Subject: Palletising arm, 400 a year

We stack cartons for food plants as a service. We own the machines, run them and pay for every repair. We need a collaborative robot arm that palletises beside people without a fence (ISO 10218-1, ISO/TS 15066), complete with its gripper.

It carries 20 kg, gripper included, and reaches 1,700 mm to the wrist. Cartons have closed, smooth tops and weigh up to 15 kg. They measure 200 x 150 to 400 x 300 mm and are 150 to 250 mm high. Some conveyors hand them over at a 10° slope; after that they travel level, four a minute. Pallets are 150 mm high, full stacks 1.8 m, and the farthest carton centre is 1.2 m from the machine's middle. If power or air fails, the arm must stay put and the carton must stay held.

Floor space is 700 x 850 mm, on concrete that may be drilled. The whole machine may weigh 400 kg. Within that space we also need a ventilated place, behind a door, for our interface box (450 x 350 x 400 mm), and a spot at chest height for our push buttons. The robot's controller has its own cabinet. Supply is 200 V three-phase, 1,500 W, and air at 6 bar.

The arm is hosed down daily, so it must reach IP67 and have nothing along it that snags or traps dirt. Our other tools have ISO 9409-1-80-6-M8 faces. We also want to swap pick-up heads without tools.

One technician should be able to change any motor or belt on site within two hours, with the arm left standing.

We aim at 30,000 euro works cost without the controller. You are a machine-building shop with two fitters for this job, and we won't fund a tool above 15,000 euro for any one part.

---

**What the shoulder has to hold**

The governing case is 20 kg at full reach with the tool pointing down. I estimate 29 kg for the lower arm, 20 kg for the elbow, 11 kg for the forearm, and 11 kg for wrist and flange together. The shoulder then holds (29 x 0.41 + 20 x 0.82 + 11 x 1.26 + 31 x 1.70) x 9.81 = 930 Nm. The elbow holds (11 x 0.44 + 31 x 0.88) x 9.81 = 315 Nm.

A four-axis palletiser with a levelling linkage would be cheaper, but it can't tilt to a carton on a 10° conveyor. I take six axes, with links of 820 and 880 mm to make up the 1,700 mm.

Height comes next. The gripper's lips end up 376 mm below the wrist centre, so the top carton of a 1.8 m stack puts the wrist at 2,176 mm. With the base on the floor the shoulder would be at 380 mm, and 1,796 mm of height alone exceeds the reach. A powered lifting column would solve that, but adds another drive to buy and repair. A fixed pedestal 1,270 mm high puts the shoulder at 1,650 mm. The arm then reaches 1,617 mm sideways at the top of the stack, and 1,393 mm with a 150 mm carton on the pallet. A lower shoulder would even these out, but the push buttons need a front wall that rises past chest height.

**A joint that can be repaired**

Frameless motors round each axis would be compact, but a failed one means opening the gear. I put a standard servo motor beside each axis instead, with a toothed belt to a hollow input shaft and a strain wave gear. The turret, elbow and wrist housings each hold two motors under one large dome.

Six axes use four gear sizes. J1 and J2 share size 58, although J1 needs less, because that saves a set of parts and spares. J2's motor gives 4.1 x 2 x 160 x 0.75 = 984 Nm, so the gear's 969 Nm is the limit. J3 has 523 Nm. J4 and J5 have 0.64 x 1.5 x 100 x 0.75 = 72 Nm each, and J6 has 36 Nm. Picking at 10° asks about 20 x 9.81 x 0.5 x sin 10° = 17 Nm of the wrist.

Contact could be sensed from motor current. But a quarter of J2's motor torque is lost in belt and gear. At its rating that is 969 / 0.75 x 0.25 = 323 Nm, or 190 N at the wrist, and an uncertain part of that would hide a person's touch. So each joint has a torque sensor behind the gear: a 42CrMo4 disc with four spokes and two separate measuring channels. In size 58 the spokes are 12 mm wide, 18.5 mm thick and 24 mm long. At 969 Nm each takes 969 / 4 / 0.066 = 3.7 kN, and its root sees 3,700 x 12 / 444 = 100 N/mm2. A crossed roller bearing takes the bending, so that the spokes feel mainly torque.

**Shells and sealing**

J2 has only 39 Nm to spare, which 10 kg more at mid-arm would use up. The links are therefore aluminium. Milling hollow, curved links from solid would waste most of the block, and die-casting tools for parts this size would break the tooling limit. Cored sand castings in A356 suit 400 a year, milled at seats and rims. Most walls run from 5 mm in forearm and wrist to 9 mm in the base. The lower arm is a tube about 166 mm across with a 7 mm wall. At 930 Nm it sees about 7 N/mm2, so stiffness and casting govern.

The lower arm stands 264 mm to the side of turret and elbow, and the forearm swings sideways to hold the wrist from one flank. So the centres of elbow and wrist both stay in the plane of J1. Covers lie on NBR gaskets. A face seal closes each 3 mm seam, with lip seals behind it.

**Cables through the middle**

Hoses and cables outside would snag and trap dirt. Apart from a short lead to the gripper, mine pass through six steel tubes on the joint axes, with bores from 43 mm down to 18 mm. The four harnesses are loose single cores and thin screened pairs, tied on both sides of each joint so that they twist between the ties. They plug together under the domes.

**Holding a carton**

A clamp needs gaps between stacked cartons, so I lift by the closed tops. Twelve 30 mm cups at 0.6 bar pull 443 N against 147 N of weight. An ejector in the gripper makes the vacuum, so the arm needs no vacuum line, only a 4 mm air hose beside the cables. The suction valve is open without power, and a non-return valve keeps the vacuum if the air fails. A bought quick changer lets the heads be swapped by hand.

**The pedestal**

It is welded from laser-cut S235, with 5 mm walls and 20 mm plates. Walls of 10 mm would add about 93 kg and bring the machine to 431 kg. Free-standing, it would tip over its narrow side at full reach, so four M16 studs hold two foot bars to the floor. The model's studs end at floor level; their depth in the concrete must be worked out from the pull at a brake stop. The 497 x 520 mm door opening admits the interface box. The door has 27 louvres with a filter mat behind them. Air from under the pedestal would bypass the mat, so a welded 3 mm floor closes the window in the bottom plate. Cables come in through three rubber grommets, and four 8 mm holes drain hose water. Four M8 threads beside the box take two straps that hold it; the straps come with the machine. A blanked opening above it takes the push buttons.

**Putting it together and opening it again**

The fitters make up gear plates, sensors and motors on the bench, build them into the housings, then join the links. The forearm has no opening on J4's axis, so that gear goes into the forearm as a closed cartridge and is bolted from inside the elbow. The harnesses follow, then the covers, and the arm is hoisted onto the pedestal.

To change a motor, the technician first props any link that could sink, because each joint's brake sits in its motor. He opens the dome, unplugs the motor, takes the cable bracket off its mount, takes out two clamp screws and lifts the motor off with its forked mount, past the harness. The belt then comes off over the harness once the plugs, tie and earth lead there are undone; at J5 the lamp must be unsoldered too. A 4 mm pin laid in grooves across the seam finds the home position again.

**Check against the letter**

- Payload 20 kg: not shown yet with the tool down. J2 holds an estimated 930 of 969 Nm, a thin margin that leaves out the motor's heat under its closed dome. Masses and heat must be worked out before release, and the first links must be weighed. Missed with the tool held out level: J2 passes its rating, and 20 kg at 0.5 m from the wrist asks 98 Nm of J5's 72. The controller bars that, but it stays open: do any of your other tools need it?
- Reach 1,700 mm, stack and pallet: met, with 1,393 mm sideways at worst for the 1,200 mm asked.
- Sloping conveyors: met, with about 17 of J5's 72 Nm.
- Four a minute: to be tested. At full reach a loaded swing is held to 60°/s for the cups' sake. I reckon 4.1 s out, 3.3 s back and 5 s for picking and placing, against 15 s. Contact limits may slow it.
- 1,500 W: not shown yet, even with slowed lifts. A full load at 80°/s would take 930 x 1.40 / 0.75 = 1.7 kW, and the motor gives rated torque only up to about 57°/s. There J2 alone still takes 1.2 kW, so the controller must cap the power of all axes together, at a lift speed yet to be worked out.
- Power or air failure: the brakes hold the arm (J2: 8 x 320 = 2,560 Nm). Vacuum holding time is to be tested. In mid-swing the brakes alone would miss it: an unramped brake stop is far harder than the cups allow. So the controller gets a buffered supply that ramps the arm from 60°/s to a stop in 1 s, over another 30°, before the brakes close. The ramp takes 1.8 m/s2, and the swing itself at first 1.9 m/s2 toward J1's axis, together 2.6 m/s2. A carton then pushes sideways with 15 x 2.6 = 39 N, and the cups' friction holds about 0.3 x (443 - 147) = 89 N. The buffer stores 1,500 W x 1 s = 1.5 kJ. The ramp is to be tested with a full carton.
- Work beside people, and IP67: to be tested. At full speed the first would fail: 60°/s at 1.7 m is 1.8 m/s loaded, and 80°/s on the way back is 2.4 m/s, where ISO/TS 15066, which adds half the arm's moving mass to the 20 kg, allows under 0.4 m/s against a chest. A safety scanner must slow the arm near people; may it then stack fewer than four a minute? A screw cap closes the free data socket at the flange, which would let water in.
- Nothing that snags or traps dirt: missed in part. The gripper's short lead lies outside, and the covers' screw recesses and the 3 mm seams can hold dirt. The lead needs a smooth cover that clears plug, valve and switch, and the recesses flush plugs that grip the screw heads, each shaped to its place on the cover. The face seals' lips lie 1.5 mm inside the skin and the home pin reaches 1 mm in, so moving them out gains little. They need a fuller outline that fills the seams without using up J2's spare torque.
- Floor space: met, 590 x 730 mm. Mass: met by estimate, 338 kg.
- Interface box and buttons: met, with the buttons 1.13 m up, at the low end of chest height. The box is strapped down. But the four M16 lifting threads go right through the top plate and let in air and hose water, so each needs a screw with a sealing washer once the machine stands. Then, but for the four drain holes, all air comes in through the door. Whether that cools the box isn't shown: how much heat does it give off?
- Tool face and tool-free head change: met, with six M8 threads on an 80 mm circle and a changer with a hand lever.
- Two-hour repair: to be tested.
- Two fitters for 400 a year: to be tested. That leaves about 8 hours a machine, which is tight.
- 30,000 euro a machine, and 15,000 euro a tool: not costed. Sand castings, standard motors, shared gears and a plate pedestal serve them. Both need quotes before release.

Some weak spots remain. The brakes act through the belts, so a torn belt frees its joint, and belts must be changed at set intervals. Each joint needs two belts of half the width side by side on its pulleys, so that one still holds the link if the other tears. Their width has yet to be settled by a brake stop on one belt: at J2 it pulls 8 Nm / 23.9 mm = 335 N on a single 7.5 mm belt. The wrist harnesses twist harder than I like, an estimated 920° a metre at J6, and are wearing parts. With bare faces J5's hub joint would hold 8 x 9 kN x 0.15 x 16 mm = 173 Nm against a 130 Nm peak, the least reserve of the joints' screw circles. A brake stop can put 1.3 x 150 / 0.75 = 260 Nm on it, as the losses in belt and gear add to the brake. So diamond-coated friction shims, 0.1 mm thick, lie on both faces of the hub, and at a friction of 0.5 it holds 576 Nm. J6 has the same hub and gets them too. J1's and J2's links would slip on their sensors at such a stop: 8 x 30 kN x 0.15 x 88 mm = 3,168 Nm against 8 x 320 / 0.75 = 3,413 Nm. They need shims too, and the other circles need the same sum. Then every joint's screw circles get a slip test. The lower arm can meet the pedestal within J2's range, so the controller's zones stop it. The lower arm's thick hubs may hide shrinkage, and first castings get X-rayed there.

The model below doesn't yet have the paired belts, the lead's cover, the recess plugs, the fuller face seals, the lifting threads' screws, the box's straps, the studs' buried ends, the shims at J1's and J2's links and the safety scanner. I hold back its release until all of them are settled.

design.py (build123d, millimetres) builds the pieces and their assembly, and ends with product, the parts list, where each made piece names the folder of its shop programs. Its other words: bodies: what moves as one, the first standing still; joins: how the copies of a body hold; joints: a tree, each at 0 in the pose drawn; stops: copies that meet at the end of a range; couples: gears, screws, belts and cables; order: each copy with the way it comes from, and how far; show: about six seconds of the product at work; stands: false if it is held, hung or bolted down; mounted: what a wall, door or bench holds; yearly: how many are made in a year; spec: the ratings, loads, sizes and flows of such a product; drives: what moves each axis; tools: tool points with their payload; harnesses: wires and cables with their ends, holds and runs, cut to length. Part 1 of 4:

FILE: design.py
"""Six-axis palletizing cobot, 20 kg payload and 1700 mm reach, on a welded riser, with a vacuum gripper."""

import math
from functools import cache

from build123d import *


X, Y, Z = Vector(1, 0, 0), Vector(0, 1, 0), Vector(0, 0, 1)
UP = (Align.CENTER, Align.CENTER, Align.MIN)


class Sizes:
    """A named group of sizes."""

    def __init__(self, **sizes):
        self.__dict__.update(sizes)


RISER_HEIGHT = 1270
SHOULDER_HEIGHT = 380
ARM_LENGTH = 820
FOREARM_LENGTH = 880
FLANGE_REACH = 200
SWING, LEAN, LIFT = 20.5, 24, 38.5  # J1 from +x, J2 from upright, J3 from square to the lower arm

# Fits, edges and ISO metric screws
PLAY, SEAT_PLAY = 0.04, 0.14  # off a pilot's diameter, in a turned bore and in a casting's milled seat
CLOSE_PLAY = 0.02  # off the pilots that centre a flexspline on its bearing
EDGE, FINE_EDGE = 0.5, 0.3  # lead-in on turned edges, and on hubs and sensors, whose pilots are short
LEAD_IN = 0.8  # on the castings' seats
SEAM = 3  # gap between two links, closed by a face seal
GASKET, SQUEEZED = 1, 0.8
CORD, GLAND = 2, (3, 1.5)  # the arm's O-rings, and their grooves' width and depth
LIP = 0.4  # by which a seal's lip is bent back where it runs
BONDED_SEALS = {4: (4.5, 7, 1), 5: (5.7, 10, 1)}  # under the heads of screws that pass a sealed wall
PITCH = {2.5: 0.45, 3: 0.5, 4: 0.7, 5: 0.8, 6: 1, 8: 1.25, 10: 1.5, 14: 2, 16: 2}
CLEARANCE = {2.5: 2.9, 3: 3.4, 4: 4.5, 5: 5.5, 6: 6.6, 8: 9, 10: 11, 14: 15.5, 16: 18}
HEAD = {2.5: 4.5, 3: 5.5, 4: 7, 5: 8.5, 6: 10, 8: 13, 10: 16, 14: 21, 16: 24}
COUNTERBORE = {3: 7, 4: 8, 5: 10, 6: 11, 8: 14, 10: 17.5, 14: 23, 16: 32}
HEX_KEY = {2.5: 2, 3: 2.5, 4: 3, 5: 4, 6: 5, 8: 6, 10: 8, 14: 12, 16: 14}
LENGTHS = (5, 6, 8, 10, 12, 14, 16, 20, 22, 25, 30, 35, 40, 45, 50, 55, 60, 65, 70, 75, 80, 90, 100)
WASHER = (17, 30, 3)  # ISO 7089 M16
CLAMP_WASHERS = {4: (4.3, 9, 0.8), 6: (6.4, 12, 1.6)}  # ISO 7089
LINK_WASHERS = {8: (15, 1.6), 10: (18, 1.6)}  # hardened and captive: the links' screws, at 20 and 30 kN, press the castings with under 190 N/mm2
LINK_SCREWS = {8: 25, 10: 35}
G18, G18_PITCH = 9.73, 0.907  # pipe thread ISO 228 G1/8

# Toothed belts HTD 3M and 5M: pitch line to back and to land, half a tooth, the pulley's groove; the thread of the motor mount's clamp screws,
# the diameter and throw of the eccentric that tensions the belt, and the ear from the mount's foot to its bracket's screws
HTD_3M = Sizes(pitch=3, width=9, back=0.8, land=0.38, tooth=[(0.35, 1.1), (0.8, 0.7), (0.95, 0)], groove=(1.05, 0.3), clamp=4, eccentric=(13, 2), ear=5)
HTD_5M = Sizes(pitch=5, width=15, back=1.2, land=0.57, tooth=[(0.6, 1.9), (1.35, 1.2), (1.6, 0)], groove=(1.75, 0.5), clamp=6, eccentric=(17, 3), ear=8)


def gear(**given):
    """One size of joint. Its z runs from the gear plate's face into the driven link; the motor stands at +x, behind the plate."""
    g = Sizes(**given)
    g.race_top = g.spline_w + g.race_w
    g.lid_under = g.cup - 1
    g.lid_top = g.lid_under + g.hub_seal[2] + 2
    g.sensor_z = g.lid_top + 1
    g.sensor_top = g.sensor_z + g.sensor_t
    g.web_top = g.sensor_top + g.web
    g.cam_top = g.spline_w - 1
    g.clip_z = -g.shoulder - 2 * g.ball[2]
    g.boss_end = g.clip_z - g.clip[0] - 2.5
    g.belt_z = g.boss_end - 2.5 - g.belt.width / 2
    g.pulley_end = g.belt_z - g.belt.width / 2 - 1.5
    g.mount_z = g.pulley_end - 2
    g.motor_z = g.mount_z - g.mount_t
    g.pulley_r = [teeth * g.belt.pitch / (2 * math.pi) for teeth in g.teeth]
    free = (g.belt_teeth - sum(g.teeth) / 2) * g.belt.pitch
    g.centres = (free + math.sqrt(free ** 2 - 8 * (g.pulley_r[0] - g.pulley_r[1]) ** 2)) / 4
    g.tube_seat, g.hub_spigot = g.sensor_z + 1.5 + PILOT, g.tube + 4
    g.shim = SHIM[2] * (g.size == 25)
    g.stagger = 180 / g.inner[1] * g.reverse
    g.gauge_r = math.sqrt((g.sensor_hub / 2 + g.corner) ** 2 - (g.spoke / 2 + g.corner) ** 2) + GAUGE[0] / 2  # at the spoke's root, where its corner runs out
    g.board_d, g.board_bore, g.board_pcd = g.sensor_rim - 6, g.hub[0] + HEAD[g.hub[2]] + 0.8, g.sensor_hub - 7
    return g


PILOT = 2  # length of the pilots between a joint's rings
GAUGE, GAUGE_LEADS = (3, 0.2), (1.8, 0.4)  # width and thickness; pitch and diameter
SHIM = (24.2, 39.5, 0.1)  # bore, outside and thickness of the friction shims on both faces of the hub in size 25

# Strain wave gears with their bearings, seals and sensors; rated is the gear's torque. Bolt circles are (diameter, count, thread); seals and ball bearings
# (bore, outside, width); dowels (diameter, length); keys (width, height, length); snap rings (thickness, groove, width).
GEAR_58 = gear(size=58, ratio=160, rated=969, skin=264, plate_t=14, ring_t=22, spigot=150, web=17, reverse=False, o_ring=250, dowel=(10, 24),
               spline_d=195, spline_w=25, mesh=147, cup=66, boss=93, boss_t=15, bore=46, inner=(176, 12, 10), hub=(72, 8, 14),
               race_bore=156, race_split=198, race_d=236, race_w=34, outer=(218, 12, 8), link=(176, 8, 10),
               hub_seal=(100, 120, 8), sensor_t=20, sensor_hub=108, sensor_rim=156, spoke=12, corner=4.5, tube=45, tube_seal=(45, 52, 4),
               shaft_seal=(65, 80, 8), ball=(60, 78, 10), shoulder=13, clip=(2, 79.6, 3.4), shaft_clip=(1.5, 58.8, 2.3), cam=(80, 4, 5), key=(6, 4, 14),
               belt=HTD_5M, teeth=(60, 30), belt_teeth=80, mount_t=8, mount_r=64, mount_foot=58, bracket_pitch=20, grams=4700)
GEAR_45 = gear(size=45, ratio=120, rated=523, skin=218, plate_t=12, ring_t=14, spigot=118, web=13, reverse=False, o_ring=205, dowel=(8, 20),
               spline_d=155, spline_w=19, mesh=114, cup=52, boss=72, boss_t=12, bore=36, inner=(140, 12, 8), hub=(56, 8, 10),
               race_bore=122, race_split=157, race_d=187, race_w=24, outer=(172, 12, 6), link=(128, 8, 8),
               hub_seal=(80, 100, 7), sensor_t=15, sensor_hub=82, sensor_rim=112, spoke=8, corner=3.5, tube=35, tube_seal=(35, 42, 4),
               shaft_seal=(55, 68, 8), ball=(50, 65, 7), shoulder=11, clip=(1.5, 66.2, 2.3), shaft_clip=(1.5, 48.8, 2.3), cam=(68, 4, 5), key=(6, 4, 14),
               belt=HTD_5M, teeth=(44, 24), belt_teeth=59, mount_t=8, mount_r=50, mount_foot=50, bracket_pitch=20, grams=2300)
GEAR_32 = gear(size=32, ratio=100, rated=178, skin=190, plate_t=10, ring_t=13, spigot=86, web=14, reverse=True, o_ring=175, dowel=(5, 12),
               spline_d=110, spline_w=14, mesh=81, cup=38, boss=52, boss_t=8, bore=26, inner=(100, 8, 5), hub=(40, 8, 6),
               race_bore=88, race_split=112, race_d=142, race_w=18, outer=(130, 4, 5), link=(130, 8, 5),
               hub_seal=(58, 72, 5), sensor_t=12, sensor_hub=64, sensor_rim=100, spoke=5, corner=3.5, tube=25, tube_seal=(25, 32, 4),
               shaft_seal=(38, 48, 4), ball=(35, 47, 7), shoulder=12, clip=(1.5, 48.2, 2.3), shaft_clip=(1.5, 34, 2.3), cam=(48, 4, 3), key=(3, 3, 8),
               belt=HTD_3M, teeth=(54, 36), belt_teeth=81, mount_t=6, mount_r=36, mount_foot=40, bracket_pitch=16, grams=890)
GEAR_25 = gear(size=25, ratio=100, rated=87, skin=154, plate_t=5, ring_t=11, spigot=66, web=9, reverse=False, o_ring=140, dowel=(4, 10),
               spline_d=85, spline_w=10, mesh=63, cup=32, boss=40, boss_t=7, bore=21, inner=(75, 8, 4), hub=(32, 8, 5),
               race_bore=68, race_split=86, race_d=110, race_w=15, outer=(99, 8, 4), link=(84, 8, 5),
               hub_seal=(45, 55, 4), sensor_t=10, sensor_hub=50, sensor_rim=74, spoke=5, corner=2.5, tube=20, tube_seal=(20, 26, 4),
               shaft_seal=(32, 42, 4), ball=(30, 42, 7), shoulder=6, clip=(1.5, 43.2, 2.3), shaft_clip=(1.5, 29, 2.3), cam=(39, 4, 3), key=(3, 3, 8),
               belt=HTD_3M, teeth=(45, 30), belt_teeth=68, mount_t=6, mount_r=28.5, mount_foot=34, bracket_pitch=12, grams=420)
EFFICIENCY = 0.75  # of belt and gear together
CLIP_LAND = 3.5  # from the ball bearings to the pulley's shoulder on the input shaft
SEAT = 5  # depth of a link's seat round its torque sensor
SHAFT_FLANGE = 4
TUBE_WALL, TUBE_PLAY, CABLE_EDGE = 1, 0.06, 1.5  # the cable tube's wall and bonding gap; the radius where the cables leave a sensor
GUARD_WALL, GUARD_LIP, GUARD_STRETCH = 1.5, 2.5, 0.026  # the soft guard on a cable tube's tip
BOARD_T, BOARD_SPACER = 1.6, (2.7, 5, 3)
CLAMP_SPREAD, ECCENTRIC_T = 16, 2  # the clamp screws stand so many degrees to each side of the dome's
HOME_MARK = (4, 1, 8)  # gauge pin, depth and length of the groove that runs straight across a seam when its axis is at home

# AC servo motors, 200 V: the motor's and the brake's torque, flange square, bolt circle and thread, pilot, shaft, and lengths of frame, brake and encoder
MOTOR_1300 = Sizes(watts=1300, torque=4.1, holds=8, amps=7.5, side=80, pcd=90, m=5, pilot=70, shaft=19, nose=27, frame=108, brake=38, encoder=20, grams=3900)
MOTOR_1000 = Sizes(watts=1000, torque=3.18, holds=3.2, amps=6.4, side=80, pcd=90, m=5, pilot=70, shaft=19, nose=27, frame=94, brake=38, encoder=20, grams=3400)
MOTOR_200 = Sizes(watts=200, torque=0.64, holds=1.3, amps=1.5, side=60, pcd=70, m=4, pilot=50, shaft=11, nose=19, frame=54, brake=34, encoder=20, grams=1400)
MOTOR_100 = Sizes(watts=100, torque=0.32, holds=0.5, amps=0.9, side=40, pcd=46, m=3, pilot=30, shaft=8, nose=19, frame=56, brake=32, encoder=20, grams=600)
MOTOR_FLANGE = 7
MOTOR_SOCKET = (14, 11, 16)

# Covers: half length and half width at the rim and at the crown; full is 2 for an ellipse and more for a squarer oval, and grows by squarer
# toward the crown; the screws' distance from the rim, their seats and their recesses; the width of a flat brim round the crown
TURRET_DOME = Sizes(rim=(161, 137), crown=(20, 17), height=53, full=2.2, squarer=0, count=8, m=5, inset=7, seat=6, recess=16, brim=0)
ELBOW_DOME = Sizes(rim=(126, 119), crown=(18, 17), height=55, full=2.2, squarer=0, count=6, m=5, inset=7, seat=6, recess=16, brim=0)
WRIST_DOME = Sizes(rim=(108, 98), crown=(38, 15), height=83, full=2.3, squarer=1.2, count=6, m=4, inset=7, seat=6, recess=15, brim=0)
HATCH = Sizes(rim=(116, 55), crown=(75, 16), height=16, full=2.8, squarer=0, count=10, m=4, inset=7, seat=5, recess=9, brim=0)
WRIST_COVER = Sizes(rim=(121, 68), crown=(80, 30), height=16, full=None, count=10, m=4, inset=7, seat=5, recess=9, brim=6)
SHOULDER_CAP = Sizes(rim=(115, 115), crown=(20, 20), height=15, full=2, squarer=0, count=6, m=5, inset=12, seat=5, recess=11, brim=8)
ELBOW_CAP = Sizes(rim=(92, 92), crown=(16, 16), height=15, full=2, squarer=0, count=6, m=5, inset=12, seat=5, recess=11, brim=8)
CROWN_FULL, COVER_DRAFT = 2.4, 0.035
EGG = [(1, 0), (0.92, 0.51), (0.7, 0.88), (0.35, 1), (-0.24, 0.84), (-0.8, 0.62), (-1, 0)]  # the wrist cover's outline, in half sizes
WRIST_COVER_SCREWS = [(105, 30), (55, 59), (-5, 53), (-57, 45), (-101, 27)]
COVER_WALL, COVER_RIM = 4, 14
WRIST_RIM = 15  # the seat under the wrist cover, and its gasket

# Two-axis housings: gear a looks along -z and gear b along -y; seams are their distances from the crossing of the axes.
# bend: sections from the inner corner (y, z) to the outer side (y, z), and their half width. bowl: rows under the dome's rim.
TURRET = Sizes(a=GEAR_58, b=GEAR_58, seams=(154, 160), skew=(14, 12), wall=7, dome=TURRET_DOME, tilt=48, rim=(57, 34), blend=14,
               bend=[(-133, -138, 134, -85, 139), (-135, -136, 118, -12, 149), (-137, -134, 70, 62, 153), (-140, -133, -8, 118, 150), (-143, -132, -85, 135, 140)],
               bowl=[(-130, 104, 76), (-90, 136, 104), (-55, 154, 122), (-25, 161, 134), (0, 162, 138)])
ELBOW = Sizes(a=GEAR_32, b=GEAR_45, seams=(158, 174), skew=(0, 0), wall=6, dome=ELBOW_DOME, tilt=43, rim=(32, 28), blend=14,
              bend=[(-98, -130, 99, -85, 103), (-105, -118, 88, -20, 113), (-116, -111, 46, 47, 118), (-129, -109, -22, 94, 119), (-143, -109, -92, 109, 117)],
              bowl=[(-110, 80, 66), (-78, 105, 88), (-48, 120, 104), (-22, 126, 116), (0, 127, 120)])
WRIST = Sizes(a=GEAR_25, b=GEAR_25, seams=(90, 102), skew=(8, -5), wall=5, dome=WRIST_DOME, tilt=36, rim=(12, 20), blend=6,
              bend=[(-78, -83, 78, -54, 83), (-81, -80, 66, -14, 90), (-84, -78, 34, 28, 93), (-88, -77, -12, 58, 94), (-92, -77, -58, 71, 90)],
              bowl=[(-72, 67, 46), (-58, 82, 62), (-36, 99, 82), (-15, 107, 95), (0, 109, 99)])
LAMP_SEAT = Plane((0, 20, 110), X, Z.rotate(Axis.X, -12))

# How belts, and motors on their mounts, leave: so far along the gear's axis, and then straight through the dome's opening
BELT_WAYS = {"J1": (50, (30, 250, -120)), "J2": (28, (-40, 160, -230)), "J3": (56, (-70, 100, -250)),
             "J4": (66, (-120, 10, -250)), "J5": (62, (-130, 10, -250)), "J6": (60, (-50, 240, -140))}
MOTOR_WAYS = {"J1": (30, (0, 170, -230)), "J2": (28, (-70, 70, -260)), "J3": (40, (-100, 70, -250)),
              "J4": (54, (30, 190, -200)), "J5": (14, (-40, 210, -180)), "J6": (16, (100, 190, -170))}

# Lower arm: rows are (height, bow, half width, half depth); hubs are (distance to the side, radius)
ARM_OFFSET, ARM_WALL, ARM_BLEND = 264, 7, 30
ARM_ROWS = [(30, 0, 104, 66), (107, -13, 101, 78), (180, -36, 90, 83), (253, -55, 85, 83), (330, -66, 83, 83), (410, -70, 83, 83),
            (490, -67, 83, 82), (565, -57, 83, 80), (640, -41, 84, 76), (715, -19, 86, 66), (790, 0, 80, 46)]
SHOULDER_HUB = Sizes(g=GEAR_58, z=0, way=1, rows=[(163, 132), (215, 131), (275, 126), (335, 116), (385, 104)], cap=SHOULDER_CAP, cap_y=335, tilt=12, opening=196, home=TURRET.skew[1])
ELBOW_HUB = Sizes(g=GEAR_45, z=ARM_LENGTH, way=-1, rows=[(177, 109), (215, 107), (260, 102), (310, 93), (355, 82)], cap=ELBOW_CAP, cap_y=310, tilt=15, opening=146, home=-90)
CAP_SHIFT = 5

# Forearm: rows are (distance from J3, side shift, half width, half height)
FOREARM_WALL = 5
FOREARM_ROWS = [(161, 0, 95, 95), (215, -2, 93, 93), (270, -6, 89, 88), (350, -18, 80, 76), (430, -38, 67, 64), (510, -63, 56, 56),
                (590, -89, 47, 49), (670, -113, 42, 47), (750, -133, 35, 47), (840, -147, 22, 47)]
FOREARM_END = [(105, 0), (122, 0.25), (140, 0.72), (158, 0.96), (176, 1)]  # distance to the side, and the share of the cover's outline in the round hub
WRIST_COVER_X = 829
FOREARM_BULKHEAD = 802
HATCH_CENTRE, HATCH_ANGLE, HATCH_DEPTH = (396, 58, 0), 15, 85

# Base: rows are (height, radius)
BASE_ROWS = [(0, 186), (50, 175), (90, 162), (125, 150), (160, 139.5), (195, 134), (223, 132)]
FOOT, FOOT_T, FOOT_BOLTS, FOOT_CORNER, BASE_WALL, DRAFT = 300, 22, 260, 18, 9, 2
RIB_ROWS = [(20, 180, 11), (105, 167, 7), (126, 143, 5)]  # height, reach along the diagonal, thickness
BOLT_POCKET = (163, 38)  # its back from the axis, its width
PORT_Z, PORT_FACE, PORT_D, PORT_BORE, PORT_PCD, PORT_COVER_T = 60, 160, 100, 74, 87, 8
PANEL_Z, PANEL_FACE, PANEL, PANEL_WINDOW, PANEL_T = 56, 156, (168, 78), (144, 54), 5
FLOOR_D, FLOOR_BORE, FLOOR_PCD, FLOOR_SCREWS, FLOOR_RECESS, FLOOR_T = 244, 212, 228, 12, 8, 3
PAD_Z, PAD_FACE, DATUM, SIDE_DATUM_Y = 120, 145, (28, 12, 2), -100
RATING_PLATE, RATING_PLATE_AT = (55, 40, 0.5), (27.5, 53)
BATTERY, BATTERY_SCREWS = (56, 32, 16), 42
SOCKET_FLANGE, SOCKET_CUT, SOCKET_SCREWS, PANEL_PORTS = (93, 43), (65, 35), (83, 32), 60  # heavy-duty connector, size 10B
SOCKET_GRID, SOCKET_EARTH = (4.4, 4.4, 14, 6), (10, 4, 8)  # its contacts, and the earth terminal on its housing

# Flange housing: rows are (distance from the J6 seam, radius)
FLANGE_ROWS = [(3, 77), (14, 74.5), (32, 68.5), (52, 65), (78, 63.3), (104, 62.3)]
FLANGE_BORE, FLANGE_PORT_Z, FLANGE_FLAT = 96, 68, 61
SOCKET_PAD, SOCKET_PAD_Z = [(50, 36), (28, 63)], 12  # a quarter of the flat pads that carry the sockets, and where they run out in the flare
SOCKET_ANGLES, BUTTON_ANGLES = (90, 270), (28, 152)
TOOL_RIM, TOOL_RIM_T, TOOL_RIM_PCD = 119, 8, 109
ISO_D, ISO_PCD, ISO_RECESS, ISO_DEPTH, ISO_PIN = 100, 80, 50, 6, 8  # ISO 9409-1-80-6-M8
TOOL_WEB, TOOL_PILOT = 6, 95
AIR_PORT = Plane((15, 0, 9), Y, X)  # the mouth of the elbow behind the tool flange

# Gripper
ADAPTER_D, ADAPTER_H, VALVE_FACE = 98, 57, 45
ADAPTER_PLAY = 0.08  # off the spigot, which enters the tool flange together with the pin
AIR_IN_Z, EJECTOR_Z, BLOW_OFF_Z, SWITCH_Z, SWITCH_ANGLE, EJECTOR_D = 9, 25, 41, 48, 150, 8
NOZZLE = 1  # takes 55 Nl/min, at which the arm's 4 mm hose leaves it 4.8 of the 6 bar
CHECK_VALVE, CHECK_VALVE_Z = (8, 8), 30.5
RESTRICTOR = 0.6  # in each cup's fitting: an open cup leaks 3 Nl/min, and the ejector holds 0.6 bar with three of them open
VALVE, VALVE_SCREWS = (30, 46, 16), [(-9, -13), (9, -13)]
CHANGER_D, CHANGER_H, CHANGER_PCD, LEVER_ANGLE = 76, 9, 50, 55
HOOD_ROWS = [(0, 80, 80, 39), (6, 100, 88, 38), (11, 124, 100, 34), (15, 144, 110, 30)]  # height, length, width, corner
HOOD_H = 23
GRIPPER_PLATES = [(142, 108, 28, 21), (138, 104, 26, 15), (134, 100, 24, 13)]  # length, width, corner, thickness
PLENUM = (114, 78, 8, 12)
GRIPPER_SCREWS = [(x, y) for x in (-35, 35) for y in (-44.5, 44.5)] + [(-62, 17.5), (62, -17.5)]
CUP_PITCH, CUP_GRID, CUP_D, CUP_H, CUP_HEX = 35, (4, 3), 30, 22, 5

# Riser; heights on its front are measured up the wall
RISER_TOP, RISER_BOTTOM, RISER_PLATE, RISER_WALL = 520, 576, 20, 5
TOP_PLATE, TOP_CHAMFER, TOP_HOLE = 560, 28, 250  # the base's floor plate comes out through the hole
LIFTING_HOLES = 490
BOTTOM_PLATE, BOTTOM_WINDOW = 590, 400
RISER_FLOOR, GROMMET_D, GROMMETS = (460, 3), 40, [(-70, 165), (0, 165), (70, 165)]  # the floor closes the window; cables come in behind the interface box
BOX_STRAPS, BOX_Y, DRAINS = (510, 200), -40, (510, 8)  # pitches of the straps' threads, the middle of the box; the drains' pitch and diameter
FOOT_BAR, FOOT_BAR_X, ANCHOR_Y, ANCHOR_H = (100, 730), 190, 335, 60
WALL_RISE = RISER_HEIGHT - 3 * RISER_PLATE
WALL_LEAN = math.atan((RISER_BOTTOM - RISER_TOP) / 2 / WALL_RISE)
WALL_LENGTH = (WALL_RISE - RISER_WALL * math.sin(WALL_LEAN)) / math.cos(WALL_LEAN)
DOOR_X, DOOR_Y, DOOR_T, DOOR_LAP = (-260, 247), (225, 755), 1.5, 5
LOUVRE, LOUVRE_GRID, LOUVRE_PITCH, LOUVRE_Y = (104, 18, 8), (3, 9), (137, 42.5), 502
HINGE_X, HINGE_Z, HINGE_YS, HINGE_H, HINGE_LEAF, HINGE_SCREWS = 250, 6, (315, 657), 44, 20, (13, 26)
HINGE_T, DOOR_SWING = 3, 170
LATCH_X, LATCH_YS, LATCH_D = -241, (265, 717), 16
LATCH_FLATS, LATCH_FIT, LATCH_PLAY = 14, 0.3, 0.7  # the play behind the wall takes up sheet tolerances and four coats of powder
FILTER_SCREW_PITCH = 121
FILTER_HEIGHT, FILTER_BAR, FILTER_T = 400, 16, 3
BLANK_PLATE, BLANK_Y, BLANK_SCREWS = (232, 114), 1088, (210, 94)

# Cable brackets: straight lengths from the screws on, the bends between them, the screws' pitch, and the side on which the bundle lies
STRIP_T, STRIP_TAIL, TIE_BACK = 1.5, 5, 6
TIE_PAD, TIE_WAIST = (16, 19), (5, 8)  # the rubber under a bundle, and the notches for its tie
MAIN_BRACKET = Sizes(legs=(5, 60, 18), bends=(48, 87), pitch=GEAR_58.bracket_pitch, side=-1)
ROLL_BRACKET = Sizes(legs=(5, 54, 18), bends=(65, 70), pitch=GEAR_32.bracket_pitch, side=-1)
WRIST_BRACKET = Sizes(legs=(5, 45, 15), bends=(62, 73), pitch=GEAR_25.bracket_pitch, side=-1)
BASE_BRACKET = Sizes(legs=(7, 58, 18), bends=(90, -90), pitch=10, side=1)
ARM_BRACKET = Sizes(legs=(7, 17, 30), bends=(90, -90), pitch=10, side=1)
HATCH_BRACKET = Sizes(legs=(10, 52, 30), bends=(-90, 90), pitch=10, side=-1)
FOREARM_BRACKET = Sizes(legs=(40, 34), bends=(-30,), pitch=10, side=1)
FLANGE_BRACKET = Sizes(legs=(34, 14), bends=(90,), pitch=10, side=-1)
HATCH_LEDGE = 26
EARTH_ANGLE = 45  # from a link's cable bracket to its earth screw


# ---------------------------------------------------------------- sketches and features

def polar(d, count, start=0):
    return [(d / 2 * math.cos(a), d / 2 * math.sin(a)) for a in (math.radians(start + 360 * k / count) for k in range(count))]


def grid(dx, dy, nx=2, ny=2, centre=(0, 0)):
    return [(centre[0] + dx * (i - (nx - 1) / 2), centre[1] + dy * (j - (ny - 1) / 2)) for i in range(nx) for j in range(ny)]


def above(z):
    return Plane.XY.offset(z)


def below(z):
    return Plane((0, 0, z), X, -Z)


def radial(r, angle, z):
    """A plane that looks outward at that radius, with its y along the axis."""
    out = X.rotate(Axis.Z, angle)
    return Plane(out * r + Z * z, Z.cross(out), out)


def within(frame, plane):
    return Plane(frame.location * plane.location)


def broken(corners, edge=EDGE):
    """A half section, (diameter, z) counter-clockwise, as (radius, z) with a chamfer on each square outside corner."""
    points, out = [Vector(d / 2, z) for d, z in corners], []
    for before, at, after in zip(points[-1:] + points, points, points[1:] + points[:1]):
        a, b = at - before, after - at
        if at.X > 0 and a.cross(b).Z > 0 and abs(a.dot(b)) < 1e-6:
            size = min(edge, 0.4 * a.length, 0.4 * b.length)
            out += [at - a.normalized() * size, at + b.normalized() * size]
        else:
            out.append(at)
    return [(p.X, p.Y) for p in out]


def section(corners, edge=EDGE):
    with BuildSketch(Plane.XZ) as half:
        Polygon(*(broken(corners, edge) if edge else [(d / 2, z) for d, z in corners]), align=None)
    return half.sketch


def ring(bore, d, z0, z1):
    return [(bore, z0), (d, z0), (d, z1), (bore, z1)]


def oval_point(a, b, full, angle):
    c, s = math.cos(math.radians(angle)), math.sin(math.radians(angle))
    r = (abs(c) ** full + abs(s) ** full) ** (-1 / full)
    return a * r * c, b * r * s


def egg_points(a, b):
    return [(a * x, b * y) for x, y in EGG + [(x, -y) for x, y in EGG[-2:0:-1]]]


def closed_curve(plane, points):
    curve = Edge.make_spline([Vector(p) for p in points], periodic=True, parameters=list(range(len(points) + 1)))
    return plane * Face(Wire([curve]))


def oval(plane, a, b, full=2, start=0):
    return closed_curve(plane, [oval_point(a, b, full, start + 15 * k) for k in range(24)] if full else egg_points(a, b))


def eased(rows, count=16):
    """More rows, at even steps on curves through the given ones."""
    rates = [[(v - u) / (b[0] - a[0]) for u, v in zip(a, b)] for a, b in zip(rows[:1] + rows, rows[1:] + rows[-1:])]
    out = []
    for x in (rows[0][0] + (rows[-1][0] - rows[0][0]) * i / (count - 1) for i in range(count)):
        k = max(i for i, row in enumerate(rows[:-1]) if row[0] <= x)
        span = rows[k + 1][0] - rows[k][0]
        t = (x - rows[k][0]) / span
        out.append([a + (b - a) * t * t * (3 - 2 * t) + span * t * (1 - t) * (p * (1 - t) - q * t) for a, b, p, q in zip(rows[k], rows[k + 1], rates[k], rates[k + 1])])
    return out


def barrel(plane, rows, wall=0):
    """A body of revolution about the plane's normal, through rows of (height, radius)."""
    with BuildPart() as body:
        with BuildSketch(Plane(plane.origin, plane.x_dir, -plane.y_dir)):
            with BuildLine():
                side = Spline([(r - wall, z) for z, r in rows])
                Polyline(side @ 0, (0, rows[0][0]), (0, rows[-1][0]), side @ 1)
            make_face()
        revolve(axis=Axis(plane.origin, plane.z_dir))
    return body.part


def drilled(plane, spots, d, depth, through=True, sink=None, flat=False, reamed=False):
    """Like holes that enter from a plane; sink is a counterbore's (diameter, depth)."""
    return Sizes(plane=plane, spots=spots, d=d, depth=depth, through=through, sink=sink, flat=flat, reamed=reamed, pitch=None)


def passing(plane, spots, m, depth, sunk=0):
    holes = drilled(plane, spots, CLEARANCE[m], depth, sink=(COUNTERBORE[m], sunk) if sunk else None)
    holes.m = m
    return holes


def tapped(plane, spots, m, depth, through=False, pitch=None):
    holes = drilled(plane, spots, m, depth, through)
    holes.pitch = pitch or PITCH[m]
    holes.core, holes.core_depth = round((m - holes.pitch) * 20) / 20, depth + 2 * holes.pitch
    return holes


def drill(*sets):
    """Cuts sets of holes in the part that is being built."""
    cutters = []
    for holes in sets:
        steps = [holes.sink, (holes.d, holes.depth + EDGE * holes.through), holes.pitch and not holes.through and (holes.core, holes.core_depth)]
        corners = [(0, 0)]
        for d, depth in filter(None, steps):
            corners += [(d, corners[-1][1]), (d, -depth)]
        with BuildPart(mode=Mode.PRIVATE) as hole:
            revolve(section([(0, corners[-1][1]), *corners[::-1]], 0), Axis.Z)
        cutters += [holes.plane.location * Pos(x, y) * hole.part for x, y in holes.spots]
    add(cutters, mode=Mode.SUBTRACT)


def dowel_holes(plane, spots, dowel, through=0):
    """Reamed for half a dowel's length, or through a wall of that thickness."""
    d, long = dowel
    return drilled(plane, spots, d, through or long / 2 + 1, through=bool(through), reamed=True)


def home_spot(g, angle):
    pin, deep, _ = HOME_MARK
    return polar(g.skin + pin - 2 * deep, 1, angle)[0]


def home_mark(g, plane, angle, z0=SEAM - 1, z1=SEAM + HOME_MARK[2]):
    """Cuts the groove in a rim. A gauge pin laid across the seam finds the motor's turn again, and the encoder gives the rest."""
    with BuildPart(mode=Mode.PRIVATE) as pin:
        with Locations((*home_spot(g, angle), z0)):
            Cylinder(HOME_MARK[0] / 2, z1 - z0, align=UP)
    add(plane * pin.part, mode=Mode.SUBTRACT)


def blend(part, seams):
    """Rounds the lines in which two lofted bodies meet; seams are (edges, radius)."""
    for edges, radius in seams:
        fillet([part.edges().sort_by_distance(edge @ 0.5)[0] for edge in edges], radius)


# ---------------------------------------------------------------- covers and gaskets

def cover_screws(c):
    if not c.full:
        return [(x, side * y) for side in (1, -1) for x, y in WRIST_COVER_SCREWS[::side]]
    a, b = c.rim
    line = oval(Plane.XY, a - c.inset, b - c.inset, c.full).edge()
    return [(round(p.X, 1), round(p.Y, 1)) for p in (line @ ((k + 0.5) / c.count) for k in range(c.count))]


def cover_holes(c):
    mouth, d = (c.seat + 1.5, COUNTERBORE[c.m]) if c.height > 20 else (c.height, c.recess)
    return [passing(below(0), cover_screws(c), c.m, c.seat), drilled(above(mouth), cover_screws(c), d, mouth - c.seat, through=False, flat=True)]


def cover_sections(c, wall=0, start=0):
    profile = [oval_point(1, 1, CROWN_FULL, angle) for angle in range(0, 81, 5)]
    (least, top), height = profile[-1], c.height - wall - start
    faces = []
    for r, z in profile:
        share, lean = (r - least) / (1 - least), COVER_DRAFT * height * z
        a, b = [crown + (rim - c.brim - crown - lean) * share - wall for rim, crown in zip(c.rim, c.crown)]
        faces.append(oval(above(start + height * z / top), a, b, c.full and c.full + c.squarer * math.tanh(2.5 * (1 - share))))
    return faces


def cover_skin(c):
    with BuildPart() as skin:
        if c.brim:
            rows = [(above(z), *[half - COVER_DRAFT * z for half in c.rim]) for z in (0, c.seat + 1.5)]
            loft([plane * Face(Wire.make_circle(a)) if a == b else oval(plane, a, b, c.full) for plane, a, b in rows])
            fillet(skin.edges().group_by(Axis.Z)[-1], 2)
        loft(cover_sections(c))
        if c.height > 20:  # a dome's screws stand in cast scallops
            with Locations(*[(x, y, c.seat + 1.5) for x, y in cover_screws(c)]):
                Cone(c.recess / 2, c.recess / 2 + COVER_DRAFT * c.height, c.height, align=UP, mode=Mode.SUBTRACT)
    return skin.part


def cover_room(c):
    boss = max(c.recess / 2 + COVER_WALL - 0.5, c.inset - 2)
    with BuildPart() as room:
        loft(cover_sections(c, COVER_WALL, -EDGE))
        with Locations(*[(x, y, -2) for x, y in cover_screws(c)]):  # screw bosses
            Cone(boss, boss + COVER_DRAFT * c.height, c.height + 2, align=UP, mode=Mode.SUBTRACT)
    return room.part


def make_cover(c):
    with BuildPart() as cover:
        add(cover_skin(c))
        add(cover_room(c), mode=Mode.SUBTRACT)
        drill(*cover_holes(c))
    return cover.part


def lamp_holes():
    seat = Plane(rim_plane(WRIST).offset(SQUEEZED).location.inverse() * LAMP_SEAT.location)
    return [drilled(seat.offset(6), [(0, 0)], 28, 6, through=False, flat=True), tapped(seat, [(0, 0)], 10, 7, through=True, pitch=1)]


def make_wrist_dome():
    with BuildPart() as dome:
        add(make_cover(WRIST_DOME))
        drill(*lamp_holes())
    return dome.part


def make_cover_gasket(c):
    (a, b), wide = c.rim, WRIST_RIM if c is WRIST_COVER else c.inset + 6
    with BuildPart() as gasket:
        with BuildSketch():
            add(oval(Plane.XY, a, b, c.full))
            add(oval(Plane.XY, a - wide, b - wide, c.full), mode=Mode.SUBTRACT)
            with Locations(*cover_screws(c)):
                Circle(CLEARANCE[c.m] / 2, mode=Mode.SUBTRACT)
        extrude(amount=GASKET)
    return gasket.part


def rim_holes(plane, c):
    return tapped(plane, cover_screws(c), c.m, 2 * c.m)


# ---------------------------------------------------------------- turret, elbow and wrist housings

def rim_plane(h):
    return Plane((0, *h.rim), X, Z.rotate(Axis.X, -h.tilt))


def gear_planes(h):
    """The frames of a housing's two gears. Their motors lie on opposite sides and cross under the dome."""
    planes = Plane((0, 0, -h.seams[0]), -X, -Z), Plane((0, -h.seams[1], 0), X, -Y)
    return [Plane(plane.location * Rot(0, 0, skew)) for plane, skew in zip(planes, h.skew)]


def bend_sections(h, wall=0):
    ra, rb, za, yb = h.a.skin / 2, h.b.skin / 2, h.a.plate_t - h.seams[0], h.b.plate_t - h.seams[1]
    faces = []
    for y0, z0, y1, z1, half in [(-ra, za, ra, za, ra), *h.bend, (yb, -rb, yb, rb, rb)]:
        inner, outer = Vector(0, y0, z0), Vector(0, y1, z1)
        plane = Plane((inner + outer) / 2, inner - outer, X.cross(outer - inner))
        faces.append(oval(plane, (outer - inner).length / 2 - wall, half - wall))
    return faces


def housing_opening(h, height):
    _, a, b = h.bowl[-1]
    return oval(rim_plane(h).offset(height), a - COVER_RIM, b - COVER_RIM, h.dome.full, 90)


def housing_skin(h):
    with BuildPart() as bowl:
        loft([oval(rim_plane(h).offset(z), a, b, h.dome.full, 90) for z, a, b in h.bowl])
    with BuildPart() as skin:
        loft(bend_sections(h))
        split(bisect_by=rim_plane(h).offset(-2), keep=Keep.BOTTOM)
        add(bowl.part)
    return skin.part, [(skin.edges(Select.NEW), h.blend)]


def screw_land(g):
    return g.inner[0] + COUNTERBORE[g.inner[2]] + 1


def housing_room(h, stock=0):
    with BuildPart() as bowl:
        loft([oval(rim_plane(h).offset(z), a - h.wall, b - h.wall, h.dome.full, 90) for z, a, b in eased(h.bowl[:-1])])
        extrude(housing_opening(h, 1), amount=h.bowl[-2][0] - 1)
    with BuildPart() as room:
        loft(bend_sections(h, h.wall))
        split(bisect_by=rim_plane(h).offset(-3 * h.dome.m), keep=Keep.BOTTOM)
        for g, plane in zip((h.a, h.b), gear_planes(h)):
            split(bisect_by=plane.offset(-g.plate_t - g.ring_t), keep=Keep.BOTTOM)
        for g, plane in zip((h.a, h.b), gear_planes(h)):
            d, face = g.spigot - 2 * stock, -g.plate_t
            mouth = [(d, face + 1)] if stock else [(d, face - LEAD_IN), (d + 2 * LEAD_IN + 2, face + 1)]
            back = face - g.ring_t
            land = [(screw_land(g), back - 1), (screw_land(g), back + 1), (d, back + 1)] if g.reverse and not stock else [(d, back - 1)]
            bore = section([(0, back - 1), *land, *mouth, (0, face + 1)], 0)
            revolve(plane * bore, Axis(plane.origin, plane.z_dir))
        add(bowl.part)
    return room.part


def reverse_spots(g):
    """The screw that would lie under the housing's inner corner is left out; the dowel stands there."""
    d, count, _ = g.inner
    return polar(d, count, 270)[1:]


def plate_dowel(g, way=1):
    return [(0, way * (10 - g.o_ring / 2))]


def bolt_ring_holes(g, plane):
    d, count, m = g.inner
    if g.reverse:  # the forearm has no opening on this axis, so these screws go in from the dome's side
        return passing(within(plane, below(1 - g.plate_t - g.ring_t)), [(x, -y) for x, y in reverse_spots(g)], m, g.ring_t - 1)
    return tapped(plane.offset(-g.plate_t), polar(d, count), m, g.ring_t, through=True)


def housing_earth_spot(g):
    return polar(g.skin - 52, 1, 90)[0]


def flange_face_holes(h):
    """For each of a housing's gears: its screws and its dowel; behind gear b lies the earth screw too."""
    a, b = [[bolt_ring_holes(g, plane), dowel_holes(plane.offset(-g.plate_t), plate_dowel(g), g.dowel)] for g, plane in zip((h.a, h.b), gear_planes(h))]
    return a, [*b, tapped(b[1].plane, [housing_earth_spot(h.b)], 4, h.b.ring_t, through=True)]


def housing_holes(h):
    a, b = flange_face_holes(h)
    return [*a, *b, rim_holes(rim_plane(h), h.dome)]


def make_housing(h):
    skin, seams = housing_skin(h)
    with BuildPart() as housing:
        add(skin)
        add(housing_room(h), mode=Mode.SUBTRACT)
        drill(*housing_holes(h))
        blend(housing, seams)
    return housing.part


# ---------------------------------------------------------------- the links that the gears drive

def sensor_seat(g, plane, mouth, floor, stock=0):
    """The room in a driven link for bearing and torque sensor, with the sensor's seat and the cable way"""
    d, ledge, way = g.race_d - 2 * stock, g.sensor_top - SEAT, g.sensor_rim - 2
    lead_in = [(d, ledge)] if stock else [(d + 2 * LEAD_IN, ledge), (d, ledge + LEAD_IN)]
    with BuildPart() as room:
        revolve(section([(0, SEAM - 1), (mouth, SEAM - 1), (floor, ledge), *lead_in, (d, g.sensor_top - stock), (way, g.sensor_top - stock),
                         (way, g.web_top + 1), (0, g.web_top + 1)], 0), Axis.Z)
    return plane * room.part


def link_spots(g):
    d, count, _ = g.link
    return polar(d, count, 180 / count)


def link_holes(g, plane):
    d, _, m = g.link
    if g.reverse:
        return [tapped(within(plane, below(g.sensor_top)), link_spots(g), m, g.web, through=True)]
    bolts = passing(plane.offset(g.web_top), link_spots(g), m, g.web, sunk=1)
    if m in LINK_WASHERS:
        bolts.sink = (LINK_WASHERS[m][0] + 0.5, 1)
    return [bolts, tapped(within(plane, below(g.sensor_top)), grid(0, ARM_BRACKET.pitch, 1, 2, (d / 2 - 1, 0)), 3, g.web, through=True)]


def link_dowel(g, way=1):
    """The sensor's rim centres the link, and one dowel clocks it."""
    return polar(g.link[0], 1, way * 135)


def link_dowel_holes(g, plane):
    return dowel_holes(within(plane, below(g.sensor_top)), link_dowel(g, -1), g.dowel, g.web)


def earth_hole(g, plane):
    return tapped(within(plane, below(g.sensor_top)), polar(g.link[0], 1, -EARTH_ANGLE), 4, g.web, through=True)


BASE_SEAT = Plane((0, 0, SHOULDER_HEIGHT - TURRET.seams[0]), Y, -Z)
PORTS = [radial(PORT_FACE, angle, PORT_Z) for angle in (0, 180)]
PANEL_PLANE = radial(PANEL_FACE, 90, PANEL_Z)
PANEL_SCREWS = grid((PANEL[0] - 12) / 2, PANEL[1] - 12, 3, 2)
PADS = [radial(PAD_FACE, angle, PAD_Z) for angle in (0, 90, 180, 270)]
PAD_SCREWS = grid(20, 0, 2, 1, (0, 7))
DATUMS = [radial(FOOT / 2, 270, 0), Plane((FOOT / 2, SIDE_DATUM_Y, 0), Y, X)]
BASE_MOUTH, BASE_HOME = GEAR_58.skin - 14, 90 + TURRET.skew[0]


@cache
def base_skin(stock=0):
    with BuildPart() as rib:
        for z, reach, thick in RIB_ROWS:
            with BuildSketch(above(z)):
                with Locations((reach - 20, 0)):
                    Rectangle(40, thick)
        loft(ruled=True)
    with BuildPart() as skin:
        add(barrel(Plane.XY.rotated((0, 0, 45)), BASE_ROWS))
        with BuildSketch():
            RectangleRounded(FOOT, FOOT, FOOT_CORNER)
        extrude(amount=BASE_ROWS[-1][0], taper=DRAFT, mode=Mode.INTERSECT)
        with BuildSketch():
            RectangleRounded(FOOT, FOOT, FOOT_CORNER)
        extrude(amount=FOOT_T, taper=DRAFT)
        with PolarLocations(0, 4, 45):
            with GridLocations(0, BOLT_POCKET[1] + 10, 1, 2):
                add(rib.part)
        with BuildSketch(above(FOOT_T)):
            with PolarLocations(BOLT_POCKET[0] + 40, 4, 45):
                RectangleRounded(80, BOLT_POCKET[1], 8)
        extrude(amount=PAD_Z, taper=-DRAFT, mode=Mode.SUBTRACT)
        for port in PORTS:
            with BuildSketch(port.offset(stock)):
                with BuildLine():
                    arch = ThreePointArc((PORT_D / 2 + 2, 2), (0, PORT_D / 2 + 2), (-PORT_D / 2 - 2, 2))
                    Polyline(arch @ 1, (-PORT_D / 2 - 5, -PORT_Z), (PORT_D / 2 + 5, -PORT_Z), arch @ 0)
                make_face()
            extrude(amount=-40)
        with BuildSketch(PANEL_PLANE.offset(stock)) as boss:
            half, top = PANEL[0] / 2 + 2, PANEL[1] / 2 + 2
            Polygon((-half - 3, -PANEL_Z), (half + 3, -PANEL_Z), (half, top), (-half, top), align=None)
            fillet(boss.vertices().group_by(Axis.Y)[-1], 6)
        extrude(amount=-45)
    return skin.part


def base_room(stock=0):
    ceiling, sill, wide = BASE_SEAT.origin.Z - GEAR_58.web_top, FLOOR_RECESS + 14, 2 * (BOLT_POCKET[0] - BASE_WALL)
    with BuildPart() as room:
        revolve(section([(0, -1), (FLOOR_BORE, -1), (FLOOR_BORE, sill), (wide - 10, sill), (wide, sill + 5), (wide - 16, ceiling - 5),
                         (wide - 26, ceiling), (0, ceiling)], 0), Axis.Z)
        with BuildSketch(above(-1)):
            Rectangle(FOOT - 2 * BASE_WALL, FOOT - 2 * BASE_WALL)
        extrude(amount=ceiling + 2, taper=DRAFT, mode=Mode.INTERSECT)
        add(sensor_seat(GEAR_58, BASE_SEAT, BASE_MOUTH, BASE_MOUTH + 18, stock))
    return room.part


def base_holes():
    return [*link_holes(GEAR_58, BASE_SEAT),
            passing(above(FOOT_T), grid(FOOT_BOLTS, FOOT_BOLTS), 16, FOOT_T, sunk=1),
            tapped(below(FLOOR_RECESS), polar(FLOOR_PCD, FLOOR_SCREWS), 4, 9),
            tapped(PANEL_PLANE, PANEL_SCREWS, 4, 8),
            *[tapped(port, polar(PORT_PCD, 4, 45), 4, 8) for port in PORTS],
            *[tapped(pad, PAD_SCREWS, 4, 7) for pad in PADS], link_dowel_holes(GEAR_58, BASE_SEAT), earth_hole(GEAR_58, BASE_SEAT)]


def make_base():
    with BuildPart() as base:
        add(base_skin())
        add(base_room(), mode=Mode.SUBTRACT)
        Cylinder(FLOOR_D / 2 + 1, FLOOR_RECESS, align=UP, mode=Mode.SUBTRACT)
        with BuildSketch(*PORTS):
            Circle(PORT_BORE / 2)
        extrude(amount=-32, mode=Mode.SUBTRACT)
        with BuildSketch(PANEL_PLANE):
            RectangleRounded(*PANEL_WINDOW, 12)
        extrude(amount=-42, mode=Mode.SUBTRACT)
        with BuildSketch(*PADS):  # machined pads for the lifting brackets
            Rectangle(100, 30, align=(Align.CENTER, Align.MIN))
        extrude(amount=20, mode=Mode.SUBTRACT)
        with BuildSketch(*DATUMS):
            RectangleRounded(DATUM[0], 2 * DATUM[1], 4)
        extrude(amount=-DATUM[2], mode=Mode.SUBTRACT)
        drill(*base_holes())
        home_mark(GEAR_58, BASE_SEAT, BASE_HOME)
    return base.part


def hub_axis(hub):
    return Plane((0, 0, hub.z), -Z * hub.way, -Y)


def hub_seat(hub):
    return Plane((0, SEAM - hub.rows[0][0], hub.z), Z * hub.way, -Y)


def cap_plane(hub):
    return Plane((0, -hub.cap_y, hub.z - CAP_SHIFT * hub.way), X, (-Y).rotate(Axis.X, hub.tilt * hub.way))


def arm_sections(wall=0):
    return [oval(Plane((bow, -ARM_OFFSET, z)), a - wall, b - wall, 2.2, 90) for z, bow, a, b in ARM_ROWS]


@cache
def arm_skin():
    with BuildPart() as skin:
        loft(arm_sections())
        for hub in (SHOULDER_HUB, ELBOW_HUB):
            add(barrel(hub_axis(hub), hub.rows))
            fillet(skin.edges(Select.NEW), ARM_BLEND)
    return skin.part


def hub_opening(hub):
    """The way in under a cap, with a lug for each of the cap's screws."""
    floor = hub_seat(hub).offset(hub.g.web_top)
    screws = [floor.to_local_coords(cap_plane(hub).from_local_coords((x, y, -hub.cap.m))) for x, y in cover_screws(hub.cap)]
    with BuildPart() as opening:
        with BuildSketch(floor):
            Circle(hub.opening / 2)
            with Locations(*[(p.X, p.Y) for p in screws]):
                Circle(1.2 * hub.cap.m, mode=Mode.SUBTRACT)
        extrude(amount=120)
    return opening.part


def arm_room(stock=0):
    with BuildPart() as room:
        loft(arm_sections(ARM_WALL))
        for hub in (SHOULDER_HUB, ELBOW_HUB):
            g, seat = hub.g, hub_seat(hub)
            with Locations(seat):
                Cylinder(g.skin / 2 - 4, g.web_top, align=UP, mode=Mode.SUBTRACT)
            with Locations(cap_plane(hub).offset(-3 * hub.cap.m)):
                Cylinder(hub.cap.rim[0] + 4, 60, align=UP, mode=Mode.SUBTRACT)
            with BuildPart():
                add(barrel(hub_axis(hub), hub.rows, ARM_WALL))
                split(bisect_by=seat.offset(g.web_top))
                split(bisect_by=cap_plane(hub).offset(-3 * hub.cap.m), keep=Keep.BOTTOM)
            add(hub_opening(hub))
            add(sensor_seat(g, seat, g.skin - 2 * ARM_WALL, max(g.skin - 23, g.race_d + 9), stock))
    return room.part


def arm_holes():
    return [holes for hub in (SHOULDER_HUB, ELBOW_HUB)
            for holes in (*link_holes(hub.g, hub_seat(hub)), link_dowel_holes(hub.g, hub_seat(hub)), rim_holes(cap_plane(hub), hub.cap))]


def make_lower_arm():
    with BuildPart() as arm:
        add(arm_skin())
        for hub in (SHOULDER_HUB, ELBOW_HUB):
            with Locations(cap_plane(hub)):
                Cylinder(hub.g.skin / 2, 100, align=UP, mode=Mode.SUBTRACT)
        add(arm_room(), mode=Mode.SUBTRACT)
        drill(*arm_holes(), earth_hole(GEAR_58, hub_seat(SHOULDER_HUB)))
        for hub in (SHOULDER_HUB, ELBOW_HUB):
            home_mark(hub.g, hub_seat(hub), hub.home)
    return arm.part


ROLL_SEAT = Plane((ELBOW.seams[0], 0, 0), Y, X)
BEND_SEAT = Plane((FOREARM_LENGTH, -WRIST.seams[1], 0), -X, -Y)
HATCH_PLANE = Plane(HATCH_CENTRE, X.rotate(Axis.Z, -HATCH_ANGLE), Y.rotate(Axis.Z, -HATCH_ANGLE))
WRIST_COVER_PLANE = Plane((WRIST_COVER_X, -FOREARM_END[-1][0], 0), X, -Y)
ROLL_MOUTH, BEND_MOUTH = GEAR_32.skin - 14, GEAR_25.skin - 13
ROLL_HOME, BEND_HOME = ELBOW.skew[0], WRIST.skew[1]


def forearm_skin(stock=0):
    a, b = WRIST_COVER.rim
    hub = [Vector(p) + X * (FOREARM_LENGTH - WRIST_COVER_X) for p in polar(GEAR_25.skin, 12)]
    ends = [closed_curve(Plane((WRIST_COVER_X, -y, 0), X, -Y), [Vector(p) * share + q * (1 - share) for p, q in zip(egg_points(a + 1, b + 1), hub)])
            for y, share in FOREARM_END]
    a, b = HATCH.rim
    with BuildPart() as skin:
        loft([oval(Plane((x, y, 0), Y, X), wide + stock, high + stock, 2, 180) for x, y, wide, high in eased(FOREARM_ROWS)])
        loft([oval(HATCH_PLANE.offset(-HATCH_DEPTH), a + 6, b - 3, HATCH.full), oval(HATCH_PLANE, a + 1, b + 1, HATCH.full)])
        round_hatch = skin.edges(Select.NEW)
        loft(ends)
    return skin.part, [(round_hatch, 10), (skin.edges(Select.NEW), 8)]


def hatch_opening(height):
    a, b = HATCH.rim
    return oval(Plane(HATCH_PLANE.location * Pos(HATCH_LEDGE / 2, 0, height)), a - COVER_RIM - HATCH_LEDGE / 2, b - COVER_RIM, HATCH.full)


def wrist_opening(height):
    a, b = WRIST_COVER.rim
    return oval(WRIST_COVER_PLANE.offset(height), a - WRIST_RIM, b - WRIST_RIM, None)


def forearm_room(stock=0):
    web = FOREARM_END[-1][0] - WRIST.seams[1] - GEAR_25.web_top
    with BuildPart() as room:
        loft([oval(Plane((x, y, 0), Y, X), wide - FOREARM_WALL, high - FOREARM_WALL, 2, 90) for x, y, wide, high in eased(FOREARM_ROWS)])
        extrude(wrist_opening(1), amount=-44)
        with Locations((FOREARM_BULKHEAD, web - FOREARM_END[-1][0], 0)):
            Box(200, 100, 200, align=(Align.MIN, Align.MIN, Align.CENTER), mode=Mode.SUBTRACT)
        split(bisect_by=ROLL_SEAT.offset(GEAR_32.web_top))
        extrude(hatch_opening(1), amount=-HATCH_DEPTH)
        add(sensor_seat(GEAR_32, ROLL_SEAT, ROLL_MOUTH, ROLL_MOUTH - 4, stock))
        add(sensor_seat(GEAR_25, BEND_SEAT, BEND_MOUTH, BEND_MOUTH - 16, stock))
    return room.part


HATCH_BRACKET_X = COVER_RIM + HATCH_LEDGE - HATCH.rim[0] - 7


def forearm_holes():
    return [*link_holes(GEAR_32, ROLL_SEAT), *link_holes(GEAR_25, BEND_SEAT), rim_holes(WRIST_COVER_PLANE, WRIST_COVER), rim_holes(HATCH_PLANE, HATCH),
            tapped(HATCH_PLANE, grid(0, HATCH_BRACKET.pitch, 1, 2, (HATCH_BRACKET_X, 0)), 3, 8),
            link_dowel_holes(GEAR_32, ROLL_SEAT), link_dowel_holes(GEAR_25, BEND_SEAT), earth_hole(GEAR_25, BEND_SEAT)]


def make_forearm():
    skin, seams = forearm_skin()
    with BuildPart() as forearm:
        add(skin)
        add(forearm_room(), mode=Mode.SUBTRACT)
        drill(*forearm_holes())
        home_mark(GEAR_32, ROLL_SEAT, ROLL_HOME)
        blend(forearm, seams)
        home_mark(GEAR_25, BEND_SEAT, BEND_HOME)
    return forearm.part


FLANGE_END = FLANGE_ROWS[-1][0]
TOOL_FACE = FLANGE_REACH - WRIST.seams[0]
TOOL_SEAT = FLANGE_END - TOOL_RIM_T

FLANGE_HOME = WRIST.skew[0] - 90


def flange_skin(stock=0):
    half = SOCKET_PAD + [(-x, y) for x, y in SOCKET_PAD[::-1]]
    with BuildPart() as skin:
        add(barrel(Plane.XY, FLANGE_ROWS))
        with BuildSketch(above(FLANGE_END + stock)):
            Polygon(*half, *[(-x, -y) for x, y in half], align=None)
        extrude(amount=SOCKET_PAD_Z - FLANGE_END - stock, taper=-DRAFT)
    return skin.part


def flange_room(stock=0):
    with BuildPart() as room:
        add(sensor_seat(GEAR_25, Plane.XY, BEND_MOUTH - 1, GEAR_25.race_d + 5, stock))
        revolve(section(ring(0, FLANGE_BORE - 2 * stock, GEAR_25.web_top, FLANGE_END + 1), 0), Axis.Z)
    return room.part


def flange_holes():
    ports = [(radial(FLANGE_FLAT, angle, FLANGE_PORT_Z), m, pitch) for angles, m, pitch in ((SOCKET_ANGLES, 16, 1), (BUTTON_ANGLES, 12, 0.75)) for angle in angles]
    return [*link_holes(GEAR_25, Plane.XY), tapped(above(TOOL_SEAT), polar(TOOL_RIM_PCD, 6), 4, 9),
            *[drilled(plane.offset(4), [(0, 0)], 26, 4, through=False, flat=True) for plane, _, _ in ports],
            *[tapped(plane, [(0, 0)], m, 14, through=True, pitch=pitch) for plane, m, pitch in ports]]


def make_flange_housing():
    with BuildPart() as housing:
        add(flange_skin())
        add(flange_room(), mode=Mode.SUBTRACT)
        with Locations(above(TOOL_SEAT)):
            Cylinder(TOOL_RIM / 2, TOOL_RIM_T, align=UP, mode=Mode.SUBTRACT)
            Cylinder(TOOL_PILOT / 2 + GLAND[0], 2 * GLAND[1], mode=Mode.SUBTRACT)  # the O-ring's room
        drill(*flange_holes(), link_dowel_holes(GEAR_25, Plane.XY))
        home_mark(GEAR_25, Plane.XY, FLANGE_HOME)
    return housing.part


def tool_flange_section():
    floor = TOOL_FACE - ISO_DEPTH
    return [(0, floor - TOOL_WEB), (ISO_RECESS + 10, floor - TOOL_WEB), (ISO_RECESS + 10, TOOL_SEAT - PILOT), (TOOL_PILOT, TOOL_SEAT - PILOT), (TOOL_PILOT, TOOL_SEAT),
            (TOOL_RIM - SEAT_PLAY, TOOL_SEAT), (TOOL_RIM - SEAT_PLAY, FLANGE_END), (ISO_D, FLANGE_END), (ISO_D, TOOL_FACE), (ISO_RECESS, TOOL_FACE), (ISO_RECESS, floor), (0, floor)]


def tool_flange_holes():
    return [passing(above(FLANGE_END), polar(TOOL_RIM_PCD, 6), 4, TOOL_RIM_T, sunk=4),
            tapped(above(TOOL_FACE), polar(ISO_PCD, 6), 8, 10),
            drilled(above(TOOL_FACE), polar(ISO_PCD, 1, 30), ISO_PIN, 9, through=False, reamed=True),
            tapped(above(TOOL_FACE - ISO_DEPTH), [(0, 0)], 5, TOOL_WEB, through=True)]


def make_tool_flange():
    with BuildPart() as flange:
        revolve(section(tool_flange_section()), Axis.Z)
        drill(*tool_flange_holes())
    return flange.part


# ---------------------------------------------------------------- a joint's made pieces, in the joint's frame

def stack_spots(g):
    return polar(*g.inner[:2], g.stagger)


def clamp_spots(g):
    """Seen from the motor's side, as is the pivot: the mount's two screws lie under the dome's opening. The first has the eccentric."""
    return [polar(2 * g.mount_r, 1, 270 + side * CLAMP_SPREAD)[0] for side in (-1, 1)]


def pivot_pin(g):
    return g.belt.clamp, 4 * g.belt.clamp


def gear_plate_section(g):
    seat, (_, seal, seal_w), (clip_t, clip_d, _) = g.ball[1], g.shaft_seal, g.clip
    clip = [(seat, g.clip_z), (clip_d, g.clip_z), (clip_d, g.clip_z - clip_t - 0.1), (seat, g.clip_z - clip_t - 0.1)]
    return [(seat, g.boss_end), (g.spigot - SEAT_PLAY, g.boss_end), (g.spigot - SEAT_PLAY, -g.plate_t), (g.skin, -g.plate_t), (g.skin, 0), (g.skin - 12, 0),
            (g.skin - 12, PILOT), (g.spline_d, PILOT), (g.spline_d, 0), (seal, 0), (seal, -seal_w), (seat - 4, -seal_w), (seat - 4, -g.shoulder),
            (seat, -g.shoulder)], clip


def gear_plate_holes(g):
    back, boss, m, clamp = below(-g.plate_t), below(g.boss_end), g.inner[2], g.belt.clamp
    holes = [tapped(boss, clamp_spots(g), clamp, 2.5 * clamp), dowel_holes(boss, [(0, g.mount_r)], pivot_pin(g)), dowel_holes(back, plate_dowel(g, -1), g.dowel)]
    if g.reverse:  # threads for the gear's stack and for the housing's screws, and the ways to the link's screws
        return [*holes, tapped(back, stack_spots(g) + [(x, -y) for x, y in reverse_spots(g)], m, g.plate_t, through=True),
                drilled(back, link_spots(g), COUNTERBORE[g.link[2]], g.plate_t + PILOT, flat=True)]
    return [*holes, passing(back, stack_spots(g), m, g.plate_t)]


def make_gear_plate(g):
    outline, groove = gear_plate_section(g)
    with BuildPart() as plate:
        revolve(section(outline), Axis.Z)
        revolve(section(groove[::-1], 0), Axis.Z, mode=Mode.SUBTRACT)  # for a snap ring SB
        revolve(section(ring(g.o_ring, g.o_ring + 2 * GLAND[0], -g.plate_t, GLAND[1] - g.plate_t), 0), Axis.Z, mode=Mode.SUBTRACT)
        drill(*gear_plate_holes(g))
        home_mark(g, Plane.XY, 90, -g.plate_t, 0)
    return plate.part


def input_shaft_rounds(g):
    """The ground seats of the pulley, of the ball bearings, and of seal and wave generator: diameter, from, to."""
    step = g.clip_z - CLIP_LAND
    return [(g.ball[0] - 2 - PLAY, g.pulley_end, step), (g.ball[0] + 0.01, step, -g.shoulder), (g.shaft_seal[0] - PLAY, -g.shoulder, g.cam_top)]


def input_shaft_section(g, stock=0):
    flange, top, (clip_t, clip_d, _) = g.cam[0] + 2.5 * g.cam[2] + 1, g.cam_top + SHAFT_FLANGE, g.shaft_clip
    seats = [(d + 2 * stock, z) for d, *ends in input_shaft_rounds(g) for z in ends]
    bore, (_, seal, seal_w) = g.tube + 2, g.tube_seal
    outline = [(bore, g.pulley_end), *seats, (flange, g.cam_top), (flange, top), (seal, top), (seal, top - seal_w), (bore, top - seal_w)]
    return outline, ring(clip_d, g.ball[0] + 1, g.clip_z - clip_t - 0.1, g.clip_z)


def input_shaft_holes(g):
    return [passing(above(g.cam_top + SHAFT_FLANGE), polar(*g.cam[:2]), g.cam[2], SHAFT_FLANGE)]
